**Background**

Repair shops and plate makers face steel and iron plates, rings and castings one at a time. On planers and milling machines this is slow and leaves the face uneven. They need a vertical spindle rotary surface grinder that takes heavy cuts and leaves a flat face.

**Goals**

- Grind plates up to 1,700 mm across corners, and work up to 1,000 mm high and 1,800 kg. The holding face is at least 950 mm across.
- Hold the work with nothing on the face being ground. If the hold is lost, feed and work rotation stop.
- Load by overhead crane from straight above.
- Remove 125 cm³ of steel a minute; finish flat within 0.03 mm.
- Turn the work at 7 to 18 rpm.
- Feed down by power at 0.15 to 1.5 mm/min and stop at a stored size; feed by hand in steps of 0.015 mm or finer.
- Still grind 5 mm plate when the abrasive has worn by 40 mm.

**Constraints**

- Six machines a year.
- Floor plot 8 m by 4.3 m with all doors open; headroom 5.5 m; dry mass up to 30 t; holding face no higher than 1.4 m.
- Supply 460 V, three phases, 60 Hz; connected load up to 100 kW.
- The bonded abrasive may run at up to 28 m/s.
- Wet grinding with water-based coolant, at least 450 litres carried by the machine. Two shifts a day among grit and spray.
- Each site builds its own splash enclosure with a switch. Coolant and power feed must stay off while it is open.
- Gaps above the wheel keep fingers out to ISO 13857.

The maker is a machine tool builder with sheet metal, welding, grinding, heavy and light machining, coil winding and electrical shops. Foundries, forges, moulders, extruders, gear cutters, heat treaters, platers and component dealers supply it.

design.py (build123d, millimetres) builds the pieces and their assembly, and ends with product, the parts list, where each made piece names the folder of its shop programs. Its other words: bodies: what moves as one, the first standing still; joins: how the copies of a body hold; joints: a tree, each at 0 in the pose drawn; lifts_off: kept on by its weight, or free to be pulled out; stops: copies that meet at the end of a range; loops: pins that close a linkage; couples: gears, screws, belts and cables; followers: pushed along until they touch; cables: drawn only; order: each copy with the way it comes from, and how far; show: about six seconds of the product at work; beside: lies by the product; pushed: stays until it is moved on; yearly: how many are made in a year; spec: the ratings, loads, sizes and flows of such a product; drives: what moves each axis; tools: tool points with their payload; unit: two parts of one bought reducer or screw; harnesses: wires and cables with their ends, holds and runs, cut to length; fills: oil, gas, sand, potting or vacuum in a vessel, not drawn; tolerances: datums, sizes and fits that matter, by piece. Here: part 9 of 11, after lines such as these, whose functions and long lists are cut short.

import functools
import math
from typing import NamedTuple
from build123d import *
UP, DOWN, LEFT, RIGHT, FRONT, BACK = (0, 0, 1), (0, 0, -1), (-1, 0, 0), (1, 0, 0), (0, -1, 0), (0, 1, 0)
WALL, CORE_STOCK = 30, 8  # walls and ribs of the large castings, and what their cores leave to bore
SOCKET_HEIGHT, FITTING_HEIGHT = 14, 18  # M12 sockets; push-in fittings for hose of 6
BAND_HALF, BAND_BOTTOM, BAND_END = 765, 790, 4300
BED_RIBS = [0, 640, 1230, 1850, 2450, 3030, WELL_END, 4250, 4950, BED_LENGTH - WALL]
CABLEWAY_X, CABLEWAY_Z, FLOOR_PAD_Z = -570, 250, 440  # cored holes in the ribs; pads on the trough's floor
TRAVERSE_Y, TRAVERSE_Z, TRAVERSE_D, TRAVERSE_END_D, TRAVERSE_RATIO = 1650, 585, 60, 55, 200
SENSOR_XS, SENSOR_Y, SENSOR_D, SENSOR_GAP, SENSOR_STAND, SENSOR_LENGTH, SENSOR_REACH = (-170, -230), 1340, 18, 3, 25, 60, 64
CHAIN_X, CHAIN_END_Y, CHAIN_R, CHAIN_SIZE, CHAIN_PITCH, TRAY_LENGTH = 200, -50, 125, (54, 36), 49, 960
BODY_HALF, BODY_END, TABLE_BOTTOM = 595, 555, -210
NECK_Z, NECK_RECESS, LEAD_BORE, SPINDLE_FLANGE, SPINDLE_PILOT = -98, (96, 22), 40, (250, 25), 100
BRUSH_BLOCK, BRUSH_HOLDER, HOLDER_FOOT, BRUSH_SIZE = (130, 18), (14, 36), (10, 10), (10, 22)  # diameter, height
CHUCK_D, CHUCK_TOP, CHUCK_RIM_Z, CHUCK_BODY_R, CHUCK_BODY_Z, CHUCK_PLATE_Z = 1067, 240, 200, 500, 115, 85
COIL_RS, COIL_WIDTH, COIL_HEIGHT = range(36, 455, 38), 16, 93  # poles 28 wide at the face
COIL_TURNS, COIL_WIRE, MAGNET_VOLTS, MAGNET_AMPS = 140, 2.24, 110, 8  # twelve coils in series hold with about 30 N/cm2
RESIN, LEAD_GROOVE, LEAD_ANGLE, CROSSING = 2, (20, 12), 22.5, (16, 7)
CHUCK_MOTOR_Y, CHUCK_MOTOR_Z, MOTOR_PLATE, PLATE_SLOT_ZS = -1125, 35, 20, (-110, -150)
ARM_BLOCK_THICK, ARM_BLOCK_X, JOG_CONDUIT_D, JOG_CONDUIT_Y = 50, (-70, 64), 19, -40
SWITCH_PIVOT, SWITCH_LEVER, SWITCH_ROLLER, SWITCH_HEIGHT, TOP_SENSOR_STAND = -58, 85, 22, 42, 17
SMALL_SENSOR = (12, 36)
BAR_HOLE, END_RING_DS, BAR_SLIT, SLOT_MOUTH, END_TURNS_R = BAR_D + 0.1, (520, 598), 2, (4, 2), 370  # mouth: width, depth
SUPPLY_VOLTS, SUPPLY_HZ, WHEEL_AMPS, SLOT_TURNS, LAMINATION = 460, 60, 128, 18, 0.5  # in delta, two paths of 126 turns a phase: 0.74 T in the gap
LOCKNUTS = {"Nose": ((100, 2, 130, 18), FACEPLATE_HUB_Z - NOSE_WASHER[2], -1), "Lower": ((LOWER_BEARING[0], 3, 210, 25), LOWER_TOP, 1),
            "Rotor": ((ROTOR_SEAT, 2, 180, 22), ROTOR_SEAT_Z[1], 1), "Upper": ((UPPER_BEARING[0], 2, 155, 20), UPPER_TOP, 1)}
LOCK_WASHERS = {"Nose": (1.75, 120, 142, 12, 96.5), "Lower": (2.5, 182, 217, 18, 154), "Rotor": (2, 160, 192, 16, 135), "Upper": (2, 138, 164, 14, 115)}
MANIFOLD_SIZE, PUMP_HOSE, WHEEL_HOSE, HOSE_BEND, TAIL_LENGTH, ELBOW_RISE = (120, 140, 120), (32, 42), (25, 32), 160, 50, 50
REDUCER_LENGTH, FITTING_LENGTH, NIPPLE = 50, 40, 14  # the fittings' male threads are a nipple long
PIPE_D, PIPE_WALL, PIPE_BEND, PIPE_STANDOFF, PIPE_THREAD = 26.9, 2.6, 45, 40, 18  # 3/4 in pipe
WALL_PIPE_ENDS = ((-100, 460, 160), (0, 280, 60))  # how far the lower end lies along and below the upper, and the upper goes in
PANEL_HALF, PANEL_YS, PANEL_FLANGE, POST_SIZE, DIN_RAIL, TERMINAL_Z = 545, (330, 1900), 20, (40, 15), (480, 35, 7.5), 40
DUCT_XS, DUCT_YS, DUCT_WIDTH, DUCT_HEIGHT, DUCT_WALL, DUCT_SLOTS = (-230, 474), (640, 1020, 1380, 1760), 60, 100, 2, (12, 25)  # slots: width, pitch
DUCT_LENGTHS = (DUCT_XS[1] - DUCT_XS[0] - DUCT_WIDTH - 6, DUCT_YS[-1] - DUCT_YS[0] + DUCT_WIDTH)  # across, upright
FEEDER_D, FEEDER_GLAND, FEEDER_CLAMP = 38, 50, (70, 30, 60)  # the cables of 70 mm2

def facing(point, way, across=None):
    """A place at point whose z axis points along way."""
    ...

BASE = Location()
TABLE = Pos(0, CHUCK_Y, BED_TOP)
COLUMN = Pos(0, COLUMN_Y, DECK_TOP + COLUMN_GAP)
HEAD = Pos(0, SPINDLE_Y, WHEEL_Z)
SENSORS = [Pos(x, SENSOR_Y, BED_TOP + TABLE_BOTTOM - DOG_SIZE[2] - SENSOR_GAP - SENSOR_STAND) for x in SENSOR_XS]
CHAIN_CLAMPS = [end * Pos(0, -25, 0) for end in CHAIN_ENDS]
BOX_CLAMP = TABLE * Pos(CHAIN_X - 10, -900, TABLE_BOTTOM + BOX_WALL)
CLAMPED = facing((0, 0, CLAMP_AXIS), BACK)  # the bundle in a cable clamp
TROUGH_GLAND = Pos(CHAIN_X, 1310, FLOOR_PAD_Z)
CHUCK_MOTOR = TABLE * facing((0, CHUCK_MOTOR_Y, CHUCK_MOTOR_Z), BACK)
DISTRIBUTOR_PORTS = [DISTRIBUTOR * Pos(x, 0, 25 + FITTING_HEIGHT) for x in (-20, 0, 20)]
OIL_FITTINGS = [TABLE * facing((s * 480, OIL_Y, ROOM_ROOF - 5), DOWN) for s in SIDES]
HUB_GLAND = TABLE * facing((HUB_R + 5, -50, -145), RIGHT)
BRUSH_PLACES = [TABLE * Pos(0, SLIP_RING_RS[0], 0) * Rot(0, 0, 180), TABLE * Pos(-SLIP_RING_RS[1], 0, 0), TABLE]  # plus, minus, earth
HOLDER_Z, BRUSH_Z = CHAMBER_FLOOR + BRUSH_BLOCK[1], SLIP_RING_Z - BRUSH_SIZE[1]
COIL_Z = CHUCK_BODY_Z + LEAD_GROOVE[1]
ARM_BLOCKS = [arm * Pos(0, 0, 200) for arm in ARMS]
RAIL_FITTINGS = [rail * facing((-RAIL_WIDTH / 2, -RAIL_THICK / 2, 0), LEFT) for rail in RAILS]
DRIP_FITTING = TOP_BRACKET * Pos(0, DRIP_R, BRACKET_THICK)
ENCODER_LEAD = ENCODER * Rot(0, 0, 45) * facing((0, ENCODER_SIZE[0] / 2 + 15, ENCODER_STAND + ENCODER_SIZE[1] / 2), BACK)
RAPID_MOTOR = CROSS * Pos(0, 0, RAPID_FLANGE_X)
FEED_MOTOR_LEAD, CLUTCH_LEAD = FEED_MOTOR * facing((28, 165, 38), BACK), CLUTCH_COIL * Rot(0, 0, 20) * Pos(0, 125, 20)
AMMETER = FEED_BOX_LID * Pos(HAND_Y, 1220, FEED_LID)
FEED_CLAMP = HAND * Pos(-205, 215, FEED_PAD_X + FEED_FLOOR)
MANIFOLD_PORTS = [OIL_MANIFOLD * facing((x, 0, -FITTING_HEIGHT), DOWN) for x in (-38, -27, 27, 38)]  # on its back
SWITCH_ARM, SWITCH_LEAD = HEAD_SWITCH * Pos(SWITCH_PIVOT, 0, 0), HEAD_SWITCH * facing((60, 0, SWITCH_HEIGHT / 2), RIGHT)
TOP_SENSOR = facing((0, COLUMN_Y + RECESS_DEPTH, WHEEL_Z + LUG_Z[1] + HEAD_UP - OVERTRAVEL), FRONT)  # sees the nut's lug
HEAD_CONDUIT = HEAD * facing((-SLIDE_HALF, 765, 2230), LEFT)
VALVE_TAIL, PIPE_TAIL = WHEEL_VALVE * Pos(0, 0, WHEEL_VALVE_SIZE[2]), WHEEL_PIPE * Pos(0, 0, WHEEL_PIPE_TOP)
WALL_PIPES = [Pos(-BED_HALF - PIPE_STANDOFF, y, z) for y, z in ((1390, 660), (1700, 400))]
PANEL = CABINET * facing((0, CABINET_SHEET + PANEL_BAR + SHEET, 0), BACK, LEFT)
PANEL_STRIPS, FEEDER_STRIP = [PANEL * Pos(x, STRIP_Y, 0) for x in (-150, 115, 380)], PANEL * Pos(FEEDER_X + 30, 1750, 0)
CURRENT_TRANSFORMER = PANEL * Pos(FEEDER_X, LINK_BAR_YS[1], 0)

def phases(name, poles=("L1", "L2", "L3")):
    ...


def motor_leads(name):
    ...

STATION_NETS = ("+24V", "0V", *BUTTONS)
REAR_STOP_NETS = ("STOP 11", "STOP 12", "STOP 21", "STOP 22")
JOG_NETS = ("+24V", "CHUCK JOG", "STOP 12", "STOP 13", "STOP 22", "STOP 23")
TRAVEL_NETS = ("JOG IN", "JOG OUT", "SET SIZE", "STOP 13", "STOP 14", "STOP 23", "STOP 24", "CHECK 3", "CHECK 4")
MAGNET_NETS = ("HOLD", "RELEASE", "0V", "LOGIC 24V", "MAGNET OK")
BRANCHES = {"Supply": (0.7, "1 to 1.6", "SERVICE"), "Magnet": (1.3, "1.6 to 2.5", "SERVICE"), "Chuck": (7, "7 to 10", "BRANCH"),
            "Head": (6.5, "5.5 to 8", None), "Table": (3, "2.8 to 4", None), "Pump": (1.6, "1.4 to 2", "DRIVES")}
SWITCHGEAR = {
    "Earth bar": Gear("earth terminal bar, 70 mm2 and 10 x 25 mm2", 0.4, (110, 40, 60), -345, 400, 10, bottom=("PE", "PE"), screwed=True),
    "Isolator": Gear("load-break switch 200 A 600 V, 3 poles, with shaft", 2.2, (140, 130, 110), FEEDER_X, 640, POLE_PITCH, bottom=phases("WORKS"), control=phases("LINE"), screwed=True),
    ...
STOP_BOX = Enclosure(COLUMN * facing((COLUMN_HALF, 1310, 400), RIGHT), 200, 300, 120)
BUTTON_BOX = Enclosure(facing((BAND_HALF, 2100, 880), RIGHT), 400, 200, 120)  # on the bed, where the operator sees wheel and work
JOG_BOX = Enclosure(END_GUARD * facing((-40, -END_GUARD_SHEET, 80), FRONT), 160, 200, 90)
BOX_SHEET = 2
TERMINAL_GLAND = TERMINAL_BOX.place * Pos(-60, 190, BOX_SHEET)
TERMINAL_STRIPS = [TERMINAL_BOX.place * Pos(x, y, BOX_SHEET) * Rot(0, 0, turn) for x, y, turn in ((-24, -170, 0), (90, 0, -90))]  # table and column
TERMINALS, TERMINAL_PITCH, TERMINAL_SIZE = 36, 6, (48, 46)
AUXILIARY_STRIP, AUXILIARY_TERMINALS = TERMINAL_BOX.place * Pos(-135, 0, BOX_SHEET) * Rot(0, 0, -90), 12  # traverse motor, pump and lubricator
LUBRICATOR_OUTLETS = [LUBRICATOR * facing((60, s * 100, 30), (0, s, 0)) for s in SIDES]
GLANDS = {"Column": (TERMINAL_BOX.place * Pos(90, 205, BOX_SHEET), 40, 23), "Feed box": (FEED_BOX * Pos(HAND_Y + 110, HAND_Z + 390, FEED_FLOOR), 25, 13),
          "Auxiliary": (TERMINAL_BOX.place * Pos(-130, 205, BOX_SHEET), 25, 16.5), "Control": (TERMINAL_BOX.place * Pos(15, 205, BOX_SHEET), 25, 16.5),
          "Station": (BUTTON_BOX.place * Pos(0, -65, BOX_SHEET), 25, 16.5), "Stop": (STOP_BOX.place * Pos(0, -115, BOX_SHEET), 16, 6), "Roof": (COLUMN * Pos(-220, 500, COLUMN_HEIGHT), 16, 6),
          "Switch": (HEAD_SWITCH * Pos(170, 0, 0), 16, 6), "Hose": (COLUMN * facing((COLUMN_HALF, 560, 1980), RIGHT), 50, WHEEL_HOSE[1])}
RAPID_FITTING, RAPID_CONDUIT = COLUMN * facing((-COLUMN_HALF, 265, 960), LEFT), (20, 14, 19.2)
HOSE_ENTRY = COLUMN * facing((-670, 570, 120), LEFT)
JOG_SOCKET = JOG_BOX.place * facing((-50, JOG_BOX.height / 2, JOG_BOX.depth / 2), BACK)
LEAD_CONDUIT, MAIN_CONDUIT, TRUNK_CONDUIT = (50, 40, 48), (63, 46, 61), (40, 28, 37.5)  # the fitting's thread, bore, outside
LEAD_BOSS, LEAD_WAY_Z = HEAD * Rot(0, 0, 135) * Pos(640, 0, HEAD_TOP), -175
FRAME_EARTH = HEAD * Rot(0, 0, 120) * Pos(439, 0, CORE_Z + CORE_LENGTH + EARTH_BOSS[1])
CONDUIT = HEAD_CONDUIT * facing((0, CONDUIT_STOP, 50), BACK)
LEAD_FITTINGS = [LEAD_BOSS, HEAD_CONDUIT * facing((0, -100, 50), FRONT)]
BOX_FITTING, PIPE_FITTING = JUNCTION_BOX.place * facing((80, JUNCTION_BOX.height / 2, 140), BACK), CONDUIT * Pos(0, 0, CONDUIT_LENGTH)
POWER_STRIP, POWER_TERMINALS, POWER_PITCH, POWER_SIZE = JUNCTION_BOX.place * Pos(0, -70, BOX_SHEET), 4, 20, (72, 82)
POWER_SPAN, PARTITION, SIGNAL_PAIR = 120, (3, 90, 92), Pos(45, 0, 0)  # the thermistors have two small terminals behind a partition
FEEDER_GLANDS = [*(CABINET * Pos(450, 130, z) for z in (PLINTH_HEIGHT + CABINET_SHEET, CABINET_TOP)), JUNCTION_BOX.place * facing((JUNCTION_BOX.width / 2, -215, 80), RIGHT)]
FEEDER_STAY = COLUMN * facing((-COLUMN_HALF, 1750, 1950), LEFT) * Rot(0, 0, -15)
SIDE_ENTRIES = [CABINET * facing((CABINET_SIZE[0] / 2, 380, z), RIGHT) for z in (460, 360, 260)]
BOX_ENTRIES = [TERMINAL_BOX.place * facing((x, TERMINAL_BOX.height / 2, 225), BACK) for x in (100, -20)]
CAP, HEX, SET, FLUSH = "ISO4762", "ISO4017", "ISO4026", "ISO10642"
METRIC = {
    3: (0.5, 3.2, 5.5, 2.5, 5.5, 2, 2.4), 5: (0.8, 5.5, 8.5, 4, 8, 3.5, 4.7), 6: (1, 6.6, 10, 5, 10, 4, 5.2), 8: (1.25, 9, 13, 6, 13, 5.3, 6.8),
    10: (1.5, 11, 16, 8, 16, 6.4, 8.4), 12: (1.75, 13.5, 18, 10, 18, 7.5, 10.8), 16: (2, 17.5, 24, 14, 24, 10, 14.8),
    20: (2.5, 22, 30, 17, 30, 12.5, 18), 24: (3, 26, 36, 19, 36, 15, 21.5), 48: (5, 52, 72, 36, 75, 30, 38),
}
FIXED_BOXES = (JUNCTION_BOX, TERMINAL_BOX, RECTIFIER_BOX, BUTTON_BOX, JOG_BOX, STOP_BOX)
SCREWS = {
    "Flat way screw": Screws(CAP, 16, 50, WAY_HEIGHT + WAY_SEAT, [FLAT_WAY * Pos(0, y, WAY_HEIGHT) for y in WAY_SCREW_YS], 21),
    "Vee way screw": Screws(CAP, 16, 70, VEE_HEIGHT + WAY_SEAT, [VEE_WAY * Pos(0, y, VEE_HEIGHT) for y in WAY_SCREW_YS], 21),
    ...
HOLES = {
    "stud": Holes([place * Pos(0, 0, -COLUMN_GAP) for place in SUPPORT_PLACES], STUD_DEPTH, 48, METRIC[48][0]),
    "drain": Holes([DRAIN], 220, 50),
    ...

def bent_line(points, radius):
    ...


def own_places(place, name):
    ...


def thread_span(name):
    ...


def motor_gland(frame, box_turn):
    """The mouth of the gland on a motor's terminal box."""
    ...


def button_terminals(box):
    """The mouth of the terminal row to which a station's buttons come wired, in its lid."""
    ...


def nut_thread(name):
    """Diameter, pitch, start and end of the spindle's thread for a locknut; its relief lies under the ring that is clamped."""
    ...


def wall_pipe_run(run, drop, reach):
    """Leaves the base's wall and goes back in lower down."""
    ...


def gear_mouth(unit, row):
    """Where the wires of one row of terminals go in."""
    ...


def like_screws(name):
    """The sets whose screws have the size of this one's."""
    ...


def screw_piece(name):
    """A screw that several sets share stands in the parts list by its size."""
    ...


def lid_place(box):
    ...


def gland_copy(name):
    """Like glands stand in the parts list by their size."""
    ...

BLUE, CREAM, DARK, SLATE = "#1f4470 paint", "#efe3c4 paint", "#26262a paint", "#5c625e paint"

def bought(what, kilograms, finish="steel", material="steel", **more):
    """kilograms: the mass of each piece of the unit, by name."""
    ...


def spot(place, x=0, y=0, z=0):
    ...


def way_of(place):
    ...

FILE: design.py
def thread(male, d, pitch, z0, z1, at=BASE):
    return {"male": male, "d": d, "pitch": pitch, "from": spot(at, z=z0), "to": spot(at, z=z1)}


def tapped(place, name, within=500):
    """The threads that a bought piece has for these screws."""
    d = SCREWS[name].d
    return [thread(False, d, METRIC[d][0], *thread_span(name), hole) for hole in own_places(place, name) if hole.position.length < within]


def pierced(place, name, *numbers):
    """The threads of these holes of a set."""
    holes, spots = HOLES[name], own_places(place, name)
    return [thread(False, holes.d, holes.pitch, 0, -holes.depth, spots[n - 1]) for n in numbers]


def enclosure(name, lid, box, finish, what="lid", threads=()):
    size = f"{box.width} x {box.height} x {box.depth}"
    face, rim = box.width * box.height, 2 * (box.width + box.height) * box.depth
    return {**bought(f"steel enclosure {size} IP54", {name: (face + rim) * 16e-6}, finish, threads=[*tapped(box.place, "Box lid screw"), *threads]),
            **bought(f"{what} for enclosure {size}", {lid: face * 19e-6}, finish)}


def ball_valve(name, size, port, passage, length):
    what = f"ball valve {size} male and female, bore {passage}, PTFE seats"
    threads = [thread(True, *port, 0, -NIPPLE), thread(False, *port, length, length - NIPPLE - 2)]
    return {**bought(what, {f"{name} body": passage / 45}, "chrome", "brass", threads=threads), **bought(what, {f"{name} lever": passage / 150}, DARK, "stainless steel 304")}


def locknut(name, kilograms):
    d, pitch, _, width = LOCKNUTS[name][0]
    return {**bought(f"locknut KM{d // 5}", {f"{name} locknut": kilograms}, threads=[thread(False, d, pitch, 0, width)]), **bought(f"lock washer MB{d // 5}", {f"{name} lock washer": kilograms / 10})}


def bought_gear(name):
    unit = SWITCHGEAR[name]
    lugs = tapped(unit.place, "Link bar screw", unit.size[1] / 2 + 20)
    finish, material = ("brass", "brass") if name == "Earth bar" else ("#3c4046 plastic" if unit.screwed else "#c4c7c4 plastic", "PA6 V0")
    return bought(unit.what, {name: unit.kilograms}, finish, material, **({"threads": lugs} if lugs else {}))


def copy_name(name, number):
    if name not in SCREWS:
        return f"{name}-{number}"
    like = like_screws(name)
    return f"{screw_piece(name)}-{number + sum(len(SCREWS[other].places) for other in like[:like.index(name)])}"


def numbered(name, *numbers):
    return [copy_name(name, n) for n in numbers]


def every(name, count=None):
    return numbered(name, *range(1, (count or len(SCREWS[name].places)) + 1))


def first(*names):
    return [copy_name(name, 1) for name in names]


def put(names, way=None, travel=None, **more):
    names = names if isinstance(names, list) else [names if names[0] == "@" or names[-1].isdigit() else f"{names}-1"]
    return {"put": names, **({"from": list(way), "travel": travel} if way else {}), **more}


def fasten(name, *numbers):
    """Steps that put these screws in, one step for each way they come from."""
    screws, ways = SCREWS[name], {}
    for n in numbers or range(1, len(screws.places) + 1):
        ways.setdefault(tuple(way_of(screws.places[n - 1])), []).append(copy_name(name, n))
    return [put(names, way, screws.length + screws.sunk + (12 if screws.kind == SET else 2)) for way, names in ways.items()]


def fasten_flange(name, unit):
    """A motor's flange screws come along its body, and in under it."""
    screws = SCREWS[name]
    axis = unit.z_axis.direction
    steps = []
    for n, place in enumerate(screws.places, 1):
        way, offset = place.z_axis.direction, place.position - unit.position
        outward = (offset - axis * offset.dot(axis)).normalized()
        steps.append(put(copy_name(name, n), path=[spot(Pos(move)) for move in (way * (screws.length + 2), outward * 60, way * 450)]))
    return steps


def put_lock_washer(name, travel):
    """It comes down the spindle's neck off centre, and its tab drops into the groove just over the thread."""
    d, _, face, end = nut_thread(name)
    return put(f"{name} lock washer", path=[[0, 0, end - face + 1], [(d - LOCK_WASHERS[name][4]) / 2, 0, 0], [0, 0, travel]])


def group(name, *steps):
    return {"group": name, "steps": list(steps)}


def box_screws(box):
    return range(4 * FIXED_BOXES.index(box) + 1, 4 * FIXED_BOXES.index(box) + 5)


def hang_box(name, box):
    return [put(name, way_of(box.place), 40), *fasten("Box screw", *box_screws(box))]


def shut_box(lid, box):
    return [put(lid, way_of(box.place), 80), *fasten("Box lid screw", *box_screws(box))]


def line(d, finish, *through):
    return {"d": d, "finish": finish, "through": [[body, list(point), list(way)] for body, point, way in through]}


def hinge(name, on, place, **more):
    return {"name": name, "type": "hinge", "on": on, "moves": name, "at": spot(place), "axis": way_of(place), **more}


def end(on, by, place, **more):
    return {"on": on, "by": by, "at": spot(place), "out": way_of(place), **more}


def hold(place, by=None):
    """Without by, a loose breakout."""
    return {**({"by": by} if by else {}), "at": spot(place), "along": way_of(place)}


def strip_end(name, strip, mouth, start, count, length=TERMINALS):
    """So many terminals of a strip, from start onward."""
    middle = Pos((start + (count - length) / 2 - 1) * TERMINAL_PITCH, 0, 0)
    return end(name, "ferrule", strip * middle * mouth, row=way_of(strip * facing((0, 0, 0), RIGHT)), pitch=TERMINAL_PITCH, fitted_in_place=True)


def strip_front(side):
    return Pos(0, side * TERMINAL_SIZE[0] / 4, TERMINAL_SIZE[1])


def strip_side(side):
    return facing((0, side * TERMINAL_SIZE[0] / 2, 22), (0, side, 0))


def power_end(number, side, middle):
    """The terminals of 70 mm2 that lie round this one."""
    strip = (POWER_STRIP, FEEDER_STRIP)[number - 1]
    mouth = facing(((middle - 0.5) * POWER_PITCH - POWER_SPAN / 2, side * POWER_SIZE[0] / 2, TERMINAL_Z), (0, side, 0))
    return end(f"Power terminals-{number}", "ferrule", strip * mouth, row=way_of(strip * facing((0, 0, 0), RIGHT)), pitch=POWER_PITCH, fitted_in_place=True)


def signal_end(number, side):
    """The thermistors' pair of small terminals, on the same rail."""
    pair = (POWER_STRIP, FEEDER_STRIP)[number - 1] * SIGNAL_PAIR
    return strip_end(f"Power terminals-{number}", pair, strip_side(side), 1, 2, 2)


def terminals(start, finish):
    """The lower side of the table's terminal strip, from one terminal to another."""
    return strip_end("Terminal strip-1", TERMINAL_STRIPS[0], strip_side(1), start, finish - start + 1)


def column_terminals(start, finish):
    return strip_end("Terminal strip-2", TERMINAL_STRIPS[1], strip_front(1), start, finish - start + 1)


def gland_hold(name):
    return hold(GLANDS[name][0] * Pos(0, 0, 10), gland_copy(name))


def cable(kind, d, start, finish, amps=0, **cores):
    """cores: the net of each colour, in the order of the pins."""
    pins = [[net, str(n), str(n), colour.replace("_", "-"), amps * (net != "PE")] for n, (colour, net) in enumerate(cores.items(), 1)]
    return {"kind": kind, "d": d, "from": start, "to": finish, **({"cores": pins} if pins else {})}


# DIN 47100
CORE_COLOURS = ("white", "brown", "green", "yellow", "grey", "pink", "blue", "red", "black", "violet", "grey_pink", "red_blue", "white_green", "brown_green", "white_yellow", "yellow_brown", "white_grey",
                "grey_brown", "white_pink", "pink_brown", "white_blue")


def multicore(kind, d, start, finish, nets, amps):
    colours = (*("brown", "black", "grey")[:len(nets) - 1], "green_yellow") if "PE" in nets else CORE_COLOURS
    return cable(kind, d, start, finish, amps, **dict(zip(colours, nets)))


def motor_cable(name, start, finish, kind="4x1.5 flex cable", d=8):
    return multicore(kind, d, start, finish, [*motor_leads(name.upper()), "PE"], BRANCHES[name][0])


def on_table(*points):
    return [spot(TABLE, *point) for point in points]


def in_column(*points):
    return [spot(COLUMN, *point) for point in points]


def tied(*via):
    return {"via": list(via), "cover": "ties"}

def table_harness():
    """From the terminal box under the trough, up through its floor and the energy chain to the table."""
    cableway = lambda y: [CABLEWAY_X, y, CABLEWAY_Z - 20]
    conduit = [spot(WALL_PIPES[0] * Pos(point)) for point in bent_line(wall_pipe_run(*WALL_PIPE_ENDS[0]), PIPE_BEND).positions([k / 30 for k in range(31)])]
    sensor_lead = facing((0, 0, SENSOR_STAND - SENSOR_LENGTH), DOWN)
    return {
        "name": "Table", "after": "Main gland-2",
        "ends": {
            "drive": terminals(27, 30), "magnet": terminals(23, 25), "station": terminals(10, 15), "out limit": terminals(16, 18), "in limit": terminals(19, 21),
            "lubricator": end("Lubricator-1", "fitting", LUBRICATOR_OUTLETS[0] * Pos(0, 0, FITTING_HEIGHT)),
            "distributor": end("Oil distributor-1", "fitting", DISTRIBUTOR_PORTS[1]),
            "motor": end("Chuck motor case-1", "screw", CHUCK_MOTOR * motor_gland(112, 180), fitted_in_place=True),
            "jog": end("Jog station box-1", "M12 8", JOG_SOCKET * Pos(0, 0, SOCKET_HEIGHT), exit=BACK, fitted_in_place=True),
            "jacket": {"by": "strip", "body": "table", **hold(HUB_GLAND * facing((0, 0, -88), DOWN))},
            **{name: end(f"Brush holder-{n}", "solder", BRUSH_PLACES[n - 1] * facing((0, -BRUSH_HOLDER[0] / 2, HOLDER_Z + 20), FRONT), after=f"Brush holder-{n}") for n, name in enumerate(("plus", "minus", "earth"), 1)},
            **{name: end(f"Table limit sensor-{n}", "lead", SENSORS[n - 1] * sensor_lead) for n, name in enumerate(("out sensor", "in sensor"), 1)}},
        "holds": {
            "box": hold(TERMINAL_GLAND * Pos(0, 0, 10), "Main gland-2"), "floor": hold(TROUGH_GLAND * Pos(0, 0, 10), "Main gland-1"),
            "tray": hold(CHAIN_CLAMPS[1] * CLAMPED, "Cable clamp-2"), "table": hold(CHAIN_CLAMPS[0] * CLAMPED, "Cable clamp-1"),
            "drive box": hold(BOX_CLAMP * CLAMPED, "Box cable clamp-1"), "arm": hold(ARM_BLOCKS[0] * facing((0, JOG_CONDUIT_Y, 0), LEFT), "Arm block-1"),
            "rear": hold(facing(cableway(BAND_END + 60), FRONT)), "front": hold(facing(cableway(TRAVERSE_Y + 120), FRONT)),
            "sensors": hold(facing(Vector(conduit[0]) + Vector(120, 0, 0), RIGHT)), "fork": hold(TABLE * facing((CHAIN_X, -170, TABLE_BOTTOM - 12), FRONT))},
        "runs": [
            *(["box", 400, name] for name in ("drive", "magnet", "station", "out limit", "in limit")),
            tied("box", 925, [-560, 4700, 740], [-570, 4560, 350], "rear"),
            ["lubricator", 1430, [-860, 4500, 1260], spot(HOLES["oil hose"].places[0], z=60), spot(HOLES["oil hose"].places[0], z=-70), [-600, 4480, 1000], [-580, 4480, 350], "rear"],
            tied("rear", 2670, *(cableway(y + WALL / 2) for y in BED_RIBS[7:2:-1]), "front"),
            ["front", 1480, [-540, 1400, 200], *conduit[::-1], "sensors"],
            ["sensors", 355, "out sensor"], ["sensors", 285, "in sensor"],
            tied("front", 1155, [-400, 1560, 180], [60, 1350, 200], spot(TROUGH_GLAND, z=-110), "floor"),
            tied("floor", 235, "tray"),
            {"via": ["tray", 1270, "table"], "chain": True},
            ["table", 95, "fork"],
            ["fork", 335, *on_table((300, -280, -200)), "distributor"],
            ["fork", 555, *on_table((260, -235, -200), (320, -150, -160)), spot(HUB_GLAND, z=60), spot(HUB_GLAND), "jacket"],
            ["jacket", 135, *on_table((30, 10, HOLDER_Z + 20)), "plus"], ["jacket", 112, "minus"], ["jacket", 76, "earth"],
            ["fork", 770, *on_table((CHAIN_X, -356, -150), (CHAIN_X, -800, -165)), "drive box"],
            ["drive box", 580, *on_table((90, -1020, -155), (-40, -1115, PLATE_SLOT_ZS[1]), (-110, -1220, -140)), "motor"],
            ["drive box", 745, *on_table((40, -1000, -165), (-130, -1115, PLATE_SLOT_ZS[1]), (-200, -1260, -160)), "arm"],
            {"via": ["arm", 555, *on_table((-165, -1470, 255)), "jog"], "cover": "white conduit 14"}],
        "cables": [
            motor_cable("Chuck", "drive", "motor", "4x1.5 screened drag chain cable", 8.5),
            cable("3x1.5 drag chain cable", 7.3, "magnet", "jacket", MAGNET_AMPS, brown="M+", blue="M-", green_yellow="PE"),
            multicore("7x0.5 drag chain cable", 7.1, "station", "jog", JOG_NETS, 0.1),
            cable("3x0.34 cable", 4.7, "out limit", "out sensor", 0.1, brown="+24V", blue="0V", black="TABLE OUT"),
            cable("3x0.34 cable", 4.7, "in limit", "in sensor", 0.1, brown="+24V", blue="0V", black="TABLE IN"),
            cable("PU hose 6x4", 6, "lubricator", "distributor")],
        "wires": [["M+", "jacket.1", "plus.1", "1.5 mm2 brown", MAGNET_AMPS], ["M-", "jacket.2", "minus.1", "1.5 mm2 blue", MAGNET_AMPS],
                  ["PE", "jacket.3", "earth.1", "1.5 mm2 green-yellow"]]}


def jog_harness():
    """Inside the jog station, from its socket to the buttons."""
    return {"name": "Jog station", "after": "Jog station box-1", "runs": [["socket", 140, "buttons"]],
            "ends": {"socket": end("Jog station box-1", "lead", JOG_SOCKET * facing((0, 0, -BOX_SHEET), DOWN)),
                     "buttons": end("Jog station lid-1", "ferrule", lid_place(JOG_BOX) * button_terminals(JOG_BOX), row=RIGHT, pitch=7, fitted_in_place=True)},
            "wires": [[net, f"socket.{n}", f"buttons.{n}", f"0.25 mm2 flex {colour}", 0.1] for n, (net, colour) in enumerate(zip(JOG_NETS, CORE_COLOURS), 1)]}


def wheel_motor_harness():
    """The stator's leads and thermistors. The earth wire is laid uncut through the elbow's lug, and runs on with them to the motor's frame."""
    stator = lambda y: LEAD_BOSS * facing((END_TURNS_R - 640, y, LEAD_WAY_Z - 10), RIGHT)
    nut = Pos(0, 0, 25)
    return {
        "name": "Wheel motor", "after": "Conduit locknut-1",
        "ends": {"supply": power_end(1, 1, 2.5), "relay": signal_end(1, 1),
                 "earth": end("Conduit body-1", "screw", HEAD_CONDUIT * facing((0, -45, 7), (0, 0.6, 0.8)), fitted_in_place=True),
                 "frame": {**lug("Frame earth screw", 1, way_of(FRAME_EARTH * facing((0, 0, 0), BACK))), "after": copy_name("Frame earth screw", 1)},
                 "winding": end("Stator winding-1", "lead", stator(0), pitch=13), "thermistors": end("Stator winding-1", "lead", stator(40))},
        "holds": {"box": hold(BOX_FITTING * nut, "Main conduit fitting-1"), "pipe": hold(PIPE_FITTING * nut, "Conduit coupling-1"), "body": hold(CONDUIT * Pos(0, 0, -20)),
                  "top": hold(LEAD_FITTINGS[1] * nut, "Lead conduit fitting-2"), "deck": hold(LEAD_BOSS * nut, "Lead conduit fitting-1"),
                  "inside": hold(LEAD_BOSS * facing((-150, 0, LEAD_WAY_Z), LEFT))},
        "runs": [tied("supply", 385, "box"), ["relay", 385, "box"],
                 {"via": ["box", 2405, [-705, 4450, 2750], [-715, 4150, 2610], [-700, 3700, 2950], "pipe"], "cover": f"orange conduit {MAIN_CONDUIT[1]}"},
                 tied("pipe", 600, "body"), ["body", 140, "earth"], tied("body", 212, "top"),
                 {"via": ["top", 1790, spot(HEAD, -610, 610, 2490), spot(HEAD, -515, 440, 2150), "deck"], "cover": f"grey conduit {LEAD_CONDUIT[1]}"},
                 tied("deck", 338, spot(LEAD_BOSS, -15, 0, LEAD_WAY_Z + 17), "inside"), ["inside", 123, "winding"], ["inside", 135, "thermistors"], ["inside", 140, "frame"]],
        "wires": [*([net, f"supply.{n}", f"winding.{n}", f"50 mm2 silicone 600 V {colour}", WHEEL_AMPS] for n, (net, colour) in enumerate(zip(motor_leads("WHEEL"), ("brown", "black", "grey")), 1)),
                  *(["PE", a, b, "25 mm2 silicone green-yellow"] for a, b in (("supply.4", "earth.1"), ("earth.1", "frame.1")))],
        "cables": [cable("2x0.75 screened flex cable", 6, "relay", "thermistors", 0.01, white="PTC 1", brown="PTC 2")]}


def column_harness():
    """From the terminal box up through the deck, and inside the column to what stands on its walls."""
    return {
        "name": "Column", "after": "Column gland-1",
        "ends": {
            **{name: column_terminals(*span) for name, span in (("contactor", (1, 4)), ("feed", (5, 7)), ("coil", (8, 9)), ("current", (10, 11)), ("height", (12, 14)),
                                                                ("bottom", (15, 16)), ("top", (17, 19)), ("stop", (33, 36)))},
            "rapid motor": end("Rapid motor case-1", "screw", RAPID_MOTOR * motor_gland(132, -90), fitted_in_place=True),
            "feed motor": end("Feed motor case-1", "screw", FEED_MOTOR_LEAD, fitted_in_place=True), "clutch": end("Feed clutch coil-1", "screw", CLUTCH_LEAD, fitted_in_place=True),
            "ammeter": end("Ammeter-1", "screw", AMMETER * facing((46, 0, -42), RIGHT), fitted_in_place=True),
            "encoder": end("Feed encoder case-1", "screw", ENCODER_LEAD, fitted_in_place=True),
            "switch": end("Head limit switch-1", "screw", SWITCH_LEAD, fitted_in_place=True),
            "sensor": end("Head top sensor-1", "lead", TOP_SENSOR * facing((0, 0, TOP_SENSOR_STAND - SMALL_SENSOR[1]), DOWN)),
            "button": end("Stop station lid-1", "ferrule", lid_place(STOP_BOX) * button_terminals(STOP_BOX), row=BACK, pitch=7, fitted_in_place=True)},
        "holds": {
            "box": gland_hold("Column"), "feed box": gland_hold("Feed box"), "stop wall": gland_hold("Stop"), "roof": gland_hold("Roof"), "switch wall": gland_hold("Switch"),
            "motor wall": hold(RAPID_FITTING * Pos(0, 0, 25), "Motor conduit fitting-1"),
            "sole": hold(COLUMN * Pos(-250, 1030, 200)), "middle": hold(COLUMN * Pos(-250, 700, 900)), "split": hold(GLANDS["Feed box"][0] * Pos(0, 0, 45)),
            "floor": hold(FEED_CLAMP * CLAMPED, "Feed cable clamp-1")},
        "runs": [
            *(["box", length, name] for name, length in (("contactor", 220), ("feed", 215), ("coil", 225), ("current", 240), ("height", 268), ("bottom", 285), ("top", 325), ("stop", 395))),
            tied("box", 965, "sole"), ["sole", 930, "stop wall"], ["stop wall", 280, "button"], tied("sole", 820, "middle"),
            ["middle", 615, "motor wall"], {"via": ["motor wall", 610, [-760, 3760, 2080], "rapid motor"], "cover": f"grey conduit {RAPID_CONDUIT[1]}"},
            ["middle", 440, "switch wall"], ["switch wall", 135, "switch"], ["middle", 2095, *in_column((-200, 620, 1400), (-100, 600, 2060)), "sensor"],
            tied("middle", 1010, "feed box"), ["feed box", 35, "split"],
            ["middle", 2070, *in_column((-250, 680, 1400), (-240, 640, 2060)), "roof"], ["roof", 420, "encoder"],
            ["split", 140, "feed motor"], ["split", 240, "ammeter"], ["split", 410, "floor", 275, "clutch"]],
        "cables": [
            motor_cable("Head", "contactor", "rapid motor"),
            cable("3x0.75 flex cable", 6, "feed", "feed motor", 3.5, brown="SAFE 24V", blue="0V", black="FEED RATE"),
            cable("2x0.75 flex cable", 5.6, "coil", "clutch", 1.3, brown="CLUTCH", blue="0V"),
            cable("2x0.75 flex cable", 5.6, "current", "ammeter", 1, brown="CT 1", blue="CT 2"),
            cable("3x0.5 cable", 5.6, "height", "encoder", 0.1, brown="+24V", blue="0V", black="HEIGHT"),
            cable("2x0.75 flex cable", 5.6, "bottom", "switch", 0.1, brown="+24V", blue="HEAD LOW"),
            cable("3x0.34 cable", 4.7, "top", "sensor", 0.1, brown="+24V", blue="0V", black="HEAD HIGH"),
            multicore("4x0.5 cable", 5.8, "stop", "button", REAR_STOP_NETS, 0.1)]}


def station_harness():
    """From the terminal box across the base, and forward through its ribs to the operator's station."""
    cableway = lambda y: [-CABLEWAY_X, y, CABLEWAY_Z - 20]
    row = lambda x: end("Button station lid-1", "ferrule", lid_place(BUTTON_BOX) * Pos(x, 0, 0) * button_terminals(BUTTON_BOX), row=BACK, pitch=3.5, fitted_in_place=True)
    return {
        "name": "Station", "after": gland_copy("Control"),
        "ends": {"commands": column_terminals(20, 32), "travel": terminals(1, 9), "buttons": row(25), "stop": row(-25)},
                "holds": {"box": gland_hold("Control"), "wall": gland_hold("Station")},
                "runs": [["box", 345, "commands"], ["box", 420, "travel"], ["wall", 170, "buttons"], ["wall", 170, "stop"],
                                  tied("box", 4555, [0, 4750, 520], *map(cableway, (BAND_END + 60, *(y + WALL / 2 for y in BED_RIBS[7:3:-1]), BED_RIBS[4] - 60)), [680, 2150, 330], [668, 2100, 700], "wall")],
        "cables": [multicore("14x0.34 cable", 8.4, "commands", "buttons", STATION_NETS, 0.1), multicore("10x0.34 cable", 8, "travel", "stop", TRAVEL_NETS, 0.1)]}


def wheel_hose():
    """From the valve through the column, and over to the pipe on the head."""
    ends = {name: end(f"Wheel {name} tail-1", "fitting", place * Pos(0, 0, TAIL_LENGTH), fitted_in_place=True) for name, place in (("valve", VALVE_TAIL), ("pipe", PIPE_TAIL))}
    return {"name": "Wheel coolant", "ends": ends, "holds": {"wall": gland_hold("Hose")},
            "runs": [["valve", 3120, spot(HOSE_ENTRY), spot(HOSE_ENTRY, z=-160), *in_column((100, 900, 700), (150, 800, 1420)), "wall"], ["wall", 1700, spot(HEAD, 760, 800, 1350), "pipe"]],
            "cables": [cable("black rubber hose {1}x{0}".format(*WHEEL_HOSE), WHEEL_HOSE[1], "valve", "pipe")]}


def oil_line(name, after, start, finish, *way):
    return {"name": name, "after": after, "ends": {"from": start, "to": finish}, "runs": [["from", *way, "to"]], "cables": [cable("PU hose 6x4", 6, "from", "to")]}


def oil_lines():
    """From the table's distributor to its ways; from the lubricator to the column's manifold, and on to rails and screw."""
    fittings = [end(f"Oil fitting-{n}", "fitting", place * Pos(0, 0, FITTING_HEIGHT)) for n, place in enumerate([*OIL_FITTINGS, *RAIL_FITTINGS, DRIP_FITTING], 1)]
    table, column = ([end(unit, "fitting", port) for port in ports] for unit, ports in (("Oil distributor-1", DISTRIBUTOR_PORTS), ("Oil manifold-1", MANIFOLD_PORTS)))
    left, right, top, foot = ([spot(hole, z=z) for z in (-80, 10)] for hole in HOLES["column hose"].places)
    pump = end("Lubricator-1", "fitting", LUBRICATOR_OUTLETS[1] * Pos(0, 0, FITTING_HEIGHT))
    return [oil_line("Flat way oil", copy_name("Distributor screw", 1), table[0], fittings[0], 1010, *on_table((300, -250, -130), (0, -260, -110), (-420, -390, -90))),
            oil_line("Vee way oil", copy_name("Distributor screw", 1), table[2], fittings[1], 355, *on_table((450, -330, -150))),
            oil_line("Column oil", "Oil fitting-5", pump, column[3], 3780, *foot[::-1], *in_column((0, 1200, 700), (300, 1000, 1420), (320, 900, 2060), (400, 450, 2600))),
            oil_line("Screw oil", "Oil fitting-5", column[2], fittings[4], 1075, *in_column((400, 400, 2710), (200, 470, 2720)), *top, spot(DRIP_FITTING, 0, 100, 70)),
            oil_line("Left rail oil", "Oil fitting-4", column[1], fittings[2], 2165, *in_column((380, 400, 2600), (100, 500, 2400), (-200, 570, 2060), (-300, 420, 1700)), *left),
            oil_line("Right rail oil", "Oil fitting-4", column[0], fittings[3], 1910, *in_column((400, 320, 2550), (220, 570, 2060), (300, 420, 1700)), *right)]


def chuck_wires():
    """From the inner slip ring up the spindle, through the coils in turn, and back to the outer ring; the body's earth."""
    groove = TABLE * Rot(0, 0, LEAD_ANGLE)
    tail = lambda k, side: end("Chuck winding-1", "solder", groove * facing((COIL_RS[k] + 4 * side, -4 * side, COIL_Z - 1.2), LEFT))
    lug = lambda n, way: end(copy_name("Slip ring screw", n), "ring M5", SCREWS["Slip ring screw"].places[n - 1] * facing((0, 0, 0), way), row=UP)
    bore = lambda y: [spot(groove, 0, y, z) for z in (NECK_Z + 40, CHUCK_PLATE_Z)]
    wires = [("Chuck plus lead", lug(1, LEFT), [265, *bore(4), spot(groove, 8, 4, COIL_Z - 8)], tail(0, -1)),
             ("Chuck minus lead", lug(4, LEFT), [715, *bore(-4), *(spot(groove, r, -4, COIL_Z - 6) for r in (30, COIL_RS[-1] - 30))], tail(-1, 1))]
    contact, body = (SCREWS[name].places[0] for name in ("Earth contact screw", "Chuck earth screw"))
    earth = {"name": "Chuck earth lead", "after": copy_name("Chuck earth screw", 1), "runs": [["a", 265, spot(groove, -12, 0, NECK_Z + 50), "b"]],
             "ends": {"a": end(copy_name("Earth contact screw", 1), "ring M5", contact * facing((0, 0, 0), FRONT), row=UP),
                      "b": end(copy_name("Chuck earth screw", 1), "screw", body * Pos(0, 0, 5))},
             "wires": [["PE", "a.1", "b.1", "1.5 mm2 PTFE green-yellow"]]}
    return [earth, *({"name": name, "after": "Chuck potting-1", "ends": {"a": a, "b": b}, "runs": [["a", *way, "b"]], "wires": [[f"M{n}", "a.1", "b.1", "1.5 mm2 PTFE white", MAGNET_AMPS]]}
                     for n, (name, a, way, b) in enumerate(wires, 1))]


# What leaves the cabinet by its terminals: strip, first terminal and nets.
CIRCUITS = {
    "column": (0, 1, ("SAFE 24V", "0V", "FEED RATE", "CLUTCH", "0V", "CT 1", "CT 2", "+24V", "0V", "HEIGHT", "+24V", "HEAD LOW", "+24V", "0V", "HEAD HIGH")),
    "station": (0, 19, (*STATION_NETS, *REAR_STOP_NETS)),
    "table": (1, 1, (*TRAVEL_NETS, *JOG_NETS, "+24V", "0V", "TABLE OUT", "+24V", "0V", "TABLE IN")), "lubricator": (1, 22, ("OIL", "0V")), "board": (1, 25, MAGNET_NETS),
    "water guard": (1, 32, ("+24V", "GUARD SHUT")), "fan": (1, 35, ("+24V", "0V")),
    **{f"{name} motor": (2, 5 * k + 1, (*motor_leads(name.upper()), "PE")) for k, name in enumerate(("chuck", "head", "table", "pump"))},
    "magnet": (2, 22, ("M+", "M-", "PE")), "rectifier": (2, 27, ("M+", "M-")), "transformer": (2, 31, (*phases("MAGNET"), "PE"))}
LAST_FITTING = "Locknut M25-1"  # after it the cables are drawn in


def on_panel(*points):
    return [spot(PANEL, *point) for point in points]


def circuit_ends(side, *names):
    return {name: strip_end(f"Terminal strip-{strip + 3}", PANEL_STRIPS[strip], strip_side(side), start, len(nets)) for name in names for strip, start, nets in [CIRCUITS[name]]}


def gear_end(name, row):
    unit = SWITCHGEAR[name]
    mouth = unit.place * gear_mouth(unit, row)
    return end(f"{name}-1", "ferrule", mouth, row=way_of(mouth * facing((0, 0, 0), RIGHT)), pitch=8 if row == "control" else unit.pitch, fitted_in_place=True)


def duct_name(start, finish):
    return f"Upright duct-{DUCT_XS.index(start[0]) + 1}" if start[0] == finish[0] else f"Cross duct-{DUCT_YS.index(start[1]) + 1}"


def in_groups(row, terminals, nets, most=8):
    """A long row of terminals in groups, whose wires pass one slot each."""
    if len(nets) <= most:
        return {row: (terminals, nets)}
    middle = lambda k: Vector(terminals["at"]) + Vector(terminals["row"]) * terminals["pitch"] * (k + (len(nets[k:k + most]) - len(nets)) / 2)
    return {f"{row} {k + 1}": (terminals | {"at": spot(Pos(middle(k)))}, nets[k:k + most]) for k in range(0, len(nets), most)}


def duct_entry(terminals, spine, z):
    """Where the wires of one end join the duct before them, and the points by which they come to its slot."""
    slots = lambda middle, length: [middle + place.position.X for place in GridLocations(DUCT_SLOTS[1], 1, int(length / DUCT_SLOTS[1]), 1)]
    nearest = lambda values, to: min(values, key=lambda value: abs(value - to))
    mouth, outside = PANEL.inverse() * facing(terminals["at"], terminals["out"]), DUCT_WIDTH / 2 + 20
    (x, y, height), way = mouth.position, mouth.z_axis.direction
    if x < DUCT_XS[0] - outside and spine == DUCT_XS[0]:
        slot = nearest(slots(sum(DUCT_YS) / len(DUCT_YS), DUCT_LENGTHS[1]), y + 60 * way.Y)
        return (spine, slot), [(spine - outside, slot, z)]
    slot, duct = nearest(slots(sum(DUCT_XS) / 2, DUCT_LENGTHS[0]), x), nearest([duct for duct in DUCT_YS if (duct - y) * way.Y > -1], y)
    before = duct + math.copysign(outside, y - duct)
    over = [(slot, before, height)] if height > DUCT_HEIGHT else []
    return (slot, duct), [*over, (slot, before, z)]


def duct_runs(ends, spine, z):
    """Holds and runs that lead each end into the duct before it, and along the ducts to the upright one at x = spine."""
    entries = {name: duct_entry(terminals, spine, z) for name, terminals in ends.items()}
    links = [(name, inside) for name, (inside, _) in entries.items()]
    nodes = {inside for _, inside in links}
    rows = sorted({y for _, y in nodes})
    for chain in ([(spine, y) for y in rows], *(sorted({(spine, row), *(node for node in nodes if node[1] == row)}) for row in rows)):
        links += zip(chain, chain[1:])
    neighbours = lambda node: [b if a == node else a for a, b in links if node in (a, b)]
    forks = {node: f"duct {node[0]:.0f} {node[1]:.0f}" for link in links for node in link if len(neighbours(node)) > 2}
    holds = {name: hold(PANEL * facing((x, y, z), BACK if x == spine else RIGHT)) for (x, y), name in forks.items()}
    runs, stops = [], [*ends, *forks]
    for start in stops:
        for step in neighbours(start):
            way = [start, step]
            while way[-1] not in stops:
                way += [node for node in neighbours(way[-1]) if node != way[-2]]
            if stops.index(start) < stops.index(way[-1]):
                corners = [*(entries[start][1] if start in ends else ()), *((*node, z) for node in way[1:-1])]
                run = {"via": [forks.get(start, start), 0, *on_panel(*corners), forks[way[-1]]], "dressed": True}
                runs.append(run if start in ends else run | {"in": duct_name(*max(zip(way, way[1:]), key=lambda stretch: math.dist(*stretch)))})
    return {"holds": holds, "runs": runs}


def panel_harness(name, power):
    """The wires on the mounting plate, looped from terminal to terminal; each earth wire has a place of its own on the bar. Power lies low in the ducts and goes up at the right, control at the left."""
    is_power = lambda nets: nets[0].endswith((" L1", " U", "M+"))
    rows = {f"{unit.lower()} {row}": (gear_end(unit, row), getattr(SWITCHGEAR[unit], row)) for unit in SWITCHGEAR for row in ("top", "bottom", "control")
            if getattr(SWITCHGEAR[unit], row) and (SWITCHGEAR[unit].x > DUCT_XS[0] or row == "control")}
    rows |= {circuit: (terminals, CIRCUITS[circuit][2]) for circuit, terminals in circuit_ends(1, *CIRCUITS).items()}
    rows["thermistors"] = signal_end(2, -1), ("PTC 1", "PTC 2")
    rows["current"] = end("Current transformer-1", "ferrule", CURRENT_TRANSFORMER * facing((22, 0, 62), RIGHT), row=UP, pitch=10, fitted_in_place=True), ("CT 1", "CT 2")
    rows = {part: share for row, wired in rows.items() if is_power(wired[1]) == power for part, share in in_groups(row, *wired, 2 if row in LOOPED_ROWS else 8).items()}
    pins = {}
    for row, (_, nets) in sorted(rows.items(), key=lambda item: (-round(item[1][0]["at"][2]), -item[1][0]["at"][0])):
        for net in dict.fromkeys(nets):  # the strips' plug-in bridges join like nets of one circuit
            pins.setdefault(net, []).append(f"{row}.{nets.index(net) + 1}")
    ends, earths = {row: terminals for row, (terminals, _) in rows.items()}, pins.pop("PE", [])
    wires = [["PE", f"earth bar.{n}", pin, "1.5 mm2 flex green-yellow"] for n, pin in enumerate(earths, 1)]
    if earths:
        ends["earth bar"] = gear_end("Earth bar", "top")
    for net, chain in pins.items():
        branch = net.split()[0].title()
        amps = CONTROL_AMPS.get(net, 0.2)
        size = ((f"{0.75 if amps < 6 else 1.5} mm2 flex blue", amps) if not power else ("1.5 mm2 flex 600 V black", BRANCHES[branch][0]) if branch in BRANCHES
                else ("1.5 mm2 flex 600 V black", sum(amps for amps, _, source in BRANCHES.values() if source == "SERVICE")) if branch == "Service"
                else ("1.5 mm2 flex black", MAGNET_AMPS) if net in CIRCUITS["magnet"][2] else ("6 mm2 flex 600 V black", sum(amps for amps, *_ in BRANCHES.values())))
        wires += [[net, a, b, *size] for a, b in zip(chain, chain[1:])]
    return {"name": name, "after": "Controller-1", "ends": ends, **duct_runs(ends, DUCT_XS[power], 26 if power else 56), "wires": wires}


LOOPED_ROWS = ("branch fuses bottom", "drive contactor top")  # two 6 mm2 wires at each pole: they pass two slots
CONTROL_AMPS = {"RAW 24V": 8.7, "LOAD 24V": 7, "SAFE 24V": 4, "0V": 8.7, "LOGIC 24V": 1, "+24V": 0.7, "CLUTCH": 1.3, "OIL": 1.7}


def heavy_wires(nets, start, finish):
    return [[net, f"{start}.{n}", f"{finish}.{n}", f"70 mm2 flex 600 V {colour}", WHEEL_AMPS * (net != "PE")] for n, (net, colour) in enumerate(zip(nets, ("brown", "black", "grey", "green-yellow")), 1)]


def earth_wire(name, after, start, finish, size, *way):
    return {"name": name, "after": after, "ends": {"a": start, "b": finish}, "runs": [["a", *way, "b"]], "wires": [["PE", "a.1", "b.1", f"{size} mm2 flex green-yellow"]]}


def lug(name, number, way):
    """A ring terminal under a screw; way is that of its wire, in the product's frame."""
    place = SCREWS[name].places[number - 1]
    return end(copy_name(name, number), f"ring M{SCREWS[name].d}", facing(place.position, way), row=way_of(place))


def feeder_harnesses():
    """From the works to the isolator, from the soft starter to its terminals, and over to the junction box on the column."""
    works, wheel = [*phases("WORKS"), "PE"], [*motor_leads("WHEEL"), "PE"]
    jacket = lambda place: {"by": "strip", **hold(place)}
    gland = lambda n: hold(FEEDER_GLANDS[n - 1] * Pos(0, 0, 20), f"Feeder gland-{n}")
    bar = lambda x: end("Earth bar-1", "ferrule", SWITCHGEAR["Earth bar"].place * Pos(x, 0, SWITCHGEAR["Earth bar"].size[2] - 1), fitted_in_place=True)
    motor = multicore("4x70 flex cable with control pair", FEEDER_D, "cabinet", "box", wheel, WHEEL_AMPS)
    motor["cores"] += [[f"PTC {n}", str(n + 4), str(n + 4), "white 1 mm2", 0.01] for n in (1, 2)]
    return [
        {"name": "Works supply", "after": LAST_FITTING, "holds": {"floor": gland(1)},
         "ends": {"works": {"by": "open", "at": spot(FEEDER_GLANDS[0], z=-80), "out": UP}, "jacket": jacket(FEEDER_GLANDS[0] * Pos(0, 0, 130)), "isolator": gear_end("Isolator", "bottom"), "earth": bar(-30)},
         "runs": [["works", 100, "floor", 110, "jacket"], ["jacket", 365, "isolator"], ["jacket", 225, "earth"]],
         "cables": [multicore("4x70 flex cable", FEEDER_D, "works", "jacket", works, WHEEL_AMPS)],
         "wires": [*heavy_wires(works[:3], "jacket", "isolator"), ["PE", "jacket.4", "earth.1", "70 mm2 flex green-yellow"]]},
        {"name": "Starter", "after": "Controller-1", "ends": {"starter": gear_end("Soft starter", "top"), "terminals": power_end(2, -1, 2)},
         "runs": [["starter", 142, "terminals"]], "wires": heavy_wires(wheel[:3], "starter", "terminals")},
        earth_wire("Wheel earth", "Controller-1", bar(30), power_end(2, -1, 4), 35, 1415, *on_panel((-280, 560, 20), (-280, 1100, 12), (-280, 1580, 20))),
        {"name": "Wheel feeder", "after": LAST_FITTING, "holds": {"roof": gland(2), "column": hold(FEEDER_STAY * facing((0, 0, FEEDER_CLAMP[2] / 2), FRONT), "Feeder clamp-1"), "wall": gland(3)},
         "ends": {"cabinet": jacket(FEEDER_GLANDS[1] * facing((0, 0, -50), DOWN)), "box": jacket(FEEDER_GLANDS[2] * facing((0, 0, -30), DOWN)),
                  "starter": power_end(2, 1, 2.5), "relay": signal_end(2, 1), "motor": power_end(1, -1, 2.5), "thermistors": signal_end(1, -1)},
         "runs": [tied("cabinet", 265, "starter"), ["cabinet", 315, "relay"], ["cabinet", 70, "roof"], ["roof", 1300, [-860, 5400, 2600], "column"], ["column", 1060, "wall"], ["wall", 52, "box"],
                  tied("box", 205, "motor"), ["box", 175, "thermistors"]],
         "cables": [motor],
         "wires": [*heavy_wires(wheel, "cabinet", "starter"), *heavy_wires(wheel, "box", "motor"),
                   *([f"PTC {n}", f"{a}.{n + 4}", f"{b}.{n}", "1 mm2 flex white", 0.01] for a, b in (("cabinet", "relay"), ("box", "thermistors")) for n in (1, 2))]}]


def fitting_hold(place, name):
    return hold(place * Pos(0, 0, 25), name)


def in_conduit(colour, size, *via):
    return {"via": list(via), "cover": f"{colour} conduit {size[1]}"}


def trunk(name, number, loom, ends, lengths, way, **conductors):
    """From the cabinet's terminals through a flexible conduit to those of the terminal box. lengths: for each circuit in the cabinet and in the box."""
    box = {f"{circuit} box": terminals for circuit, terminals in ends.items()}
    cabinet = {circuit: gear_end("Earth bar", "bottom") if circuit == "earth" else circuit_ends(-1, circuit)[circuit] for circuit in ends}
    return {"name": name, "after": LAST_FITTING, "ends": cabinet | box,
            "holds": {"loom": hold(PANEL * facing(loom, LEFT)), "side": fitting_hold(SIDE_ENTRIES[number], f"Trunk conduit fitting-{number + 1}"),
                      "bottom": fitting_hold(BOX_ENTRIES[number], f"Trunk conduit fitting-{number + 3}"), "split": hold(BOX_ENTRIES[number] * facing((0, 0, -40), DOWN))},
            "runs": [tied("loom", way[0], "side"), in_conduit("grey", TRUNK_CONDUIT, "side", *way[1:], "bottom"), ["bottom", 65, "split"],
                     *(run for circuit, (inside, outside) in zip(ends, lengths) for run in ([circuit, inside, "loom"], ["split", outside, f"{circuit} box"]))], **conductors}


def auxiliary_terminals(side, start, count):
    return strip_end("Auxiliary terminals-1", AUXILIARY_STRIP, strip_front(side), start, count, AUXILIARY_TERMINALS)


def trunks():
    table = lambda start, count: strip_end("Terminal strip-1", TERMINAL_STRIPS[0], strip_front(-1), start, count)
    column = lambda start, count: strip_end("Terminal strip-2", TERMINAL_STRIPS[1], strip_front(-1), start, count)
    circuit = lambda kind, d, name, amps: multicore(kind, d, name, f"{name} box", CIRCUITS[name][2], amps)
    power = {"chuck motor": table(27, 4), "head motor": column(1, 4), "table motor": auxiliary_terminals(1, 1, 4), "pump motor": auxiliary_terminals(1, 6, 4), "magnet": table(23, 3),
             "earth": lug("Box screw", 7, DOWN)}
    signals = {"column": column(5, 15), "station": column(20, 17), "table": table(1, 21), "lubricator": auxiliary_terminals(1, 11, 2)}
    return [trunk("Power trunk", 0, (-150, 330, 260), power, [(610, 500), (640, 230), (690, 385), (700, 405), (730, 520), (340, 435)], (525, 935, [-790, 5330, 450], [-900, 5020, 470]),
                  cables=[circuit("4x1.5 screened cable", 8.5, "chuck motor", BRANCHES["Chuck"][0]), circuit("3x1.5 flex cable", 7.4, "magnet", MAGNET_AMPS),
                          *(circuit("4x1.5 flex cable", 8, f"{name.lower()} motor", BRANCHES[name][0]) for name in ("Head", "Table", "Pump"))],
                  wires=[["PE", "earth.1", "earth box.1", "16 mm2 flex green-yellow"]]),
            trunk("Signal trunk", 1, (-260, 230, 230), signals, [(330, 295), (380, 390), (515, 505), (588, 370)], (430, 1130, [-790, 5330, 340], [-900, 4960, 360]),
                  cables=[circuit("16x0.75 flex cable", 11.6, "column", 1), circuit("18x0.5 cable", 10.6, "station", 0.1), circuit("21x0.34 cable", 10.4, "table", 0.1),
                          circuit("2x0.75 flex cable", 5.6, "lubricator", CONTROL_AMPS["OIL"])])]
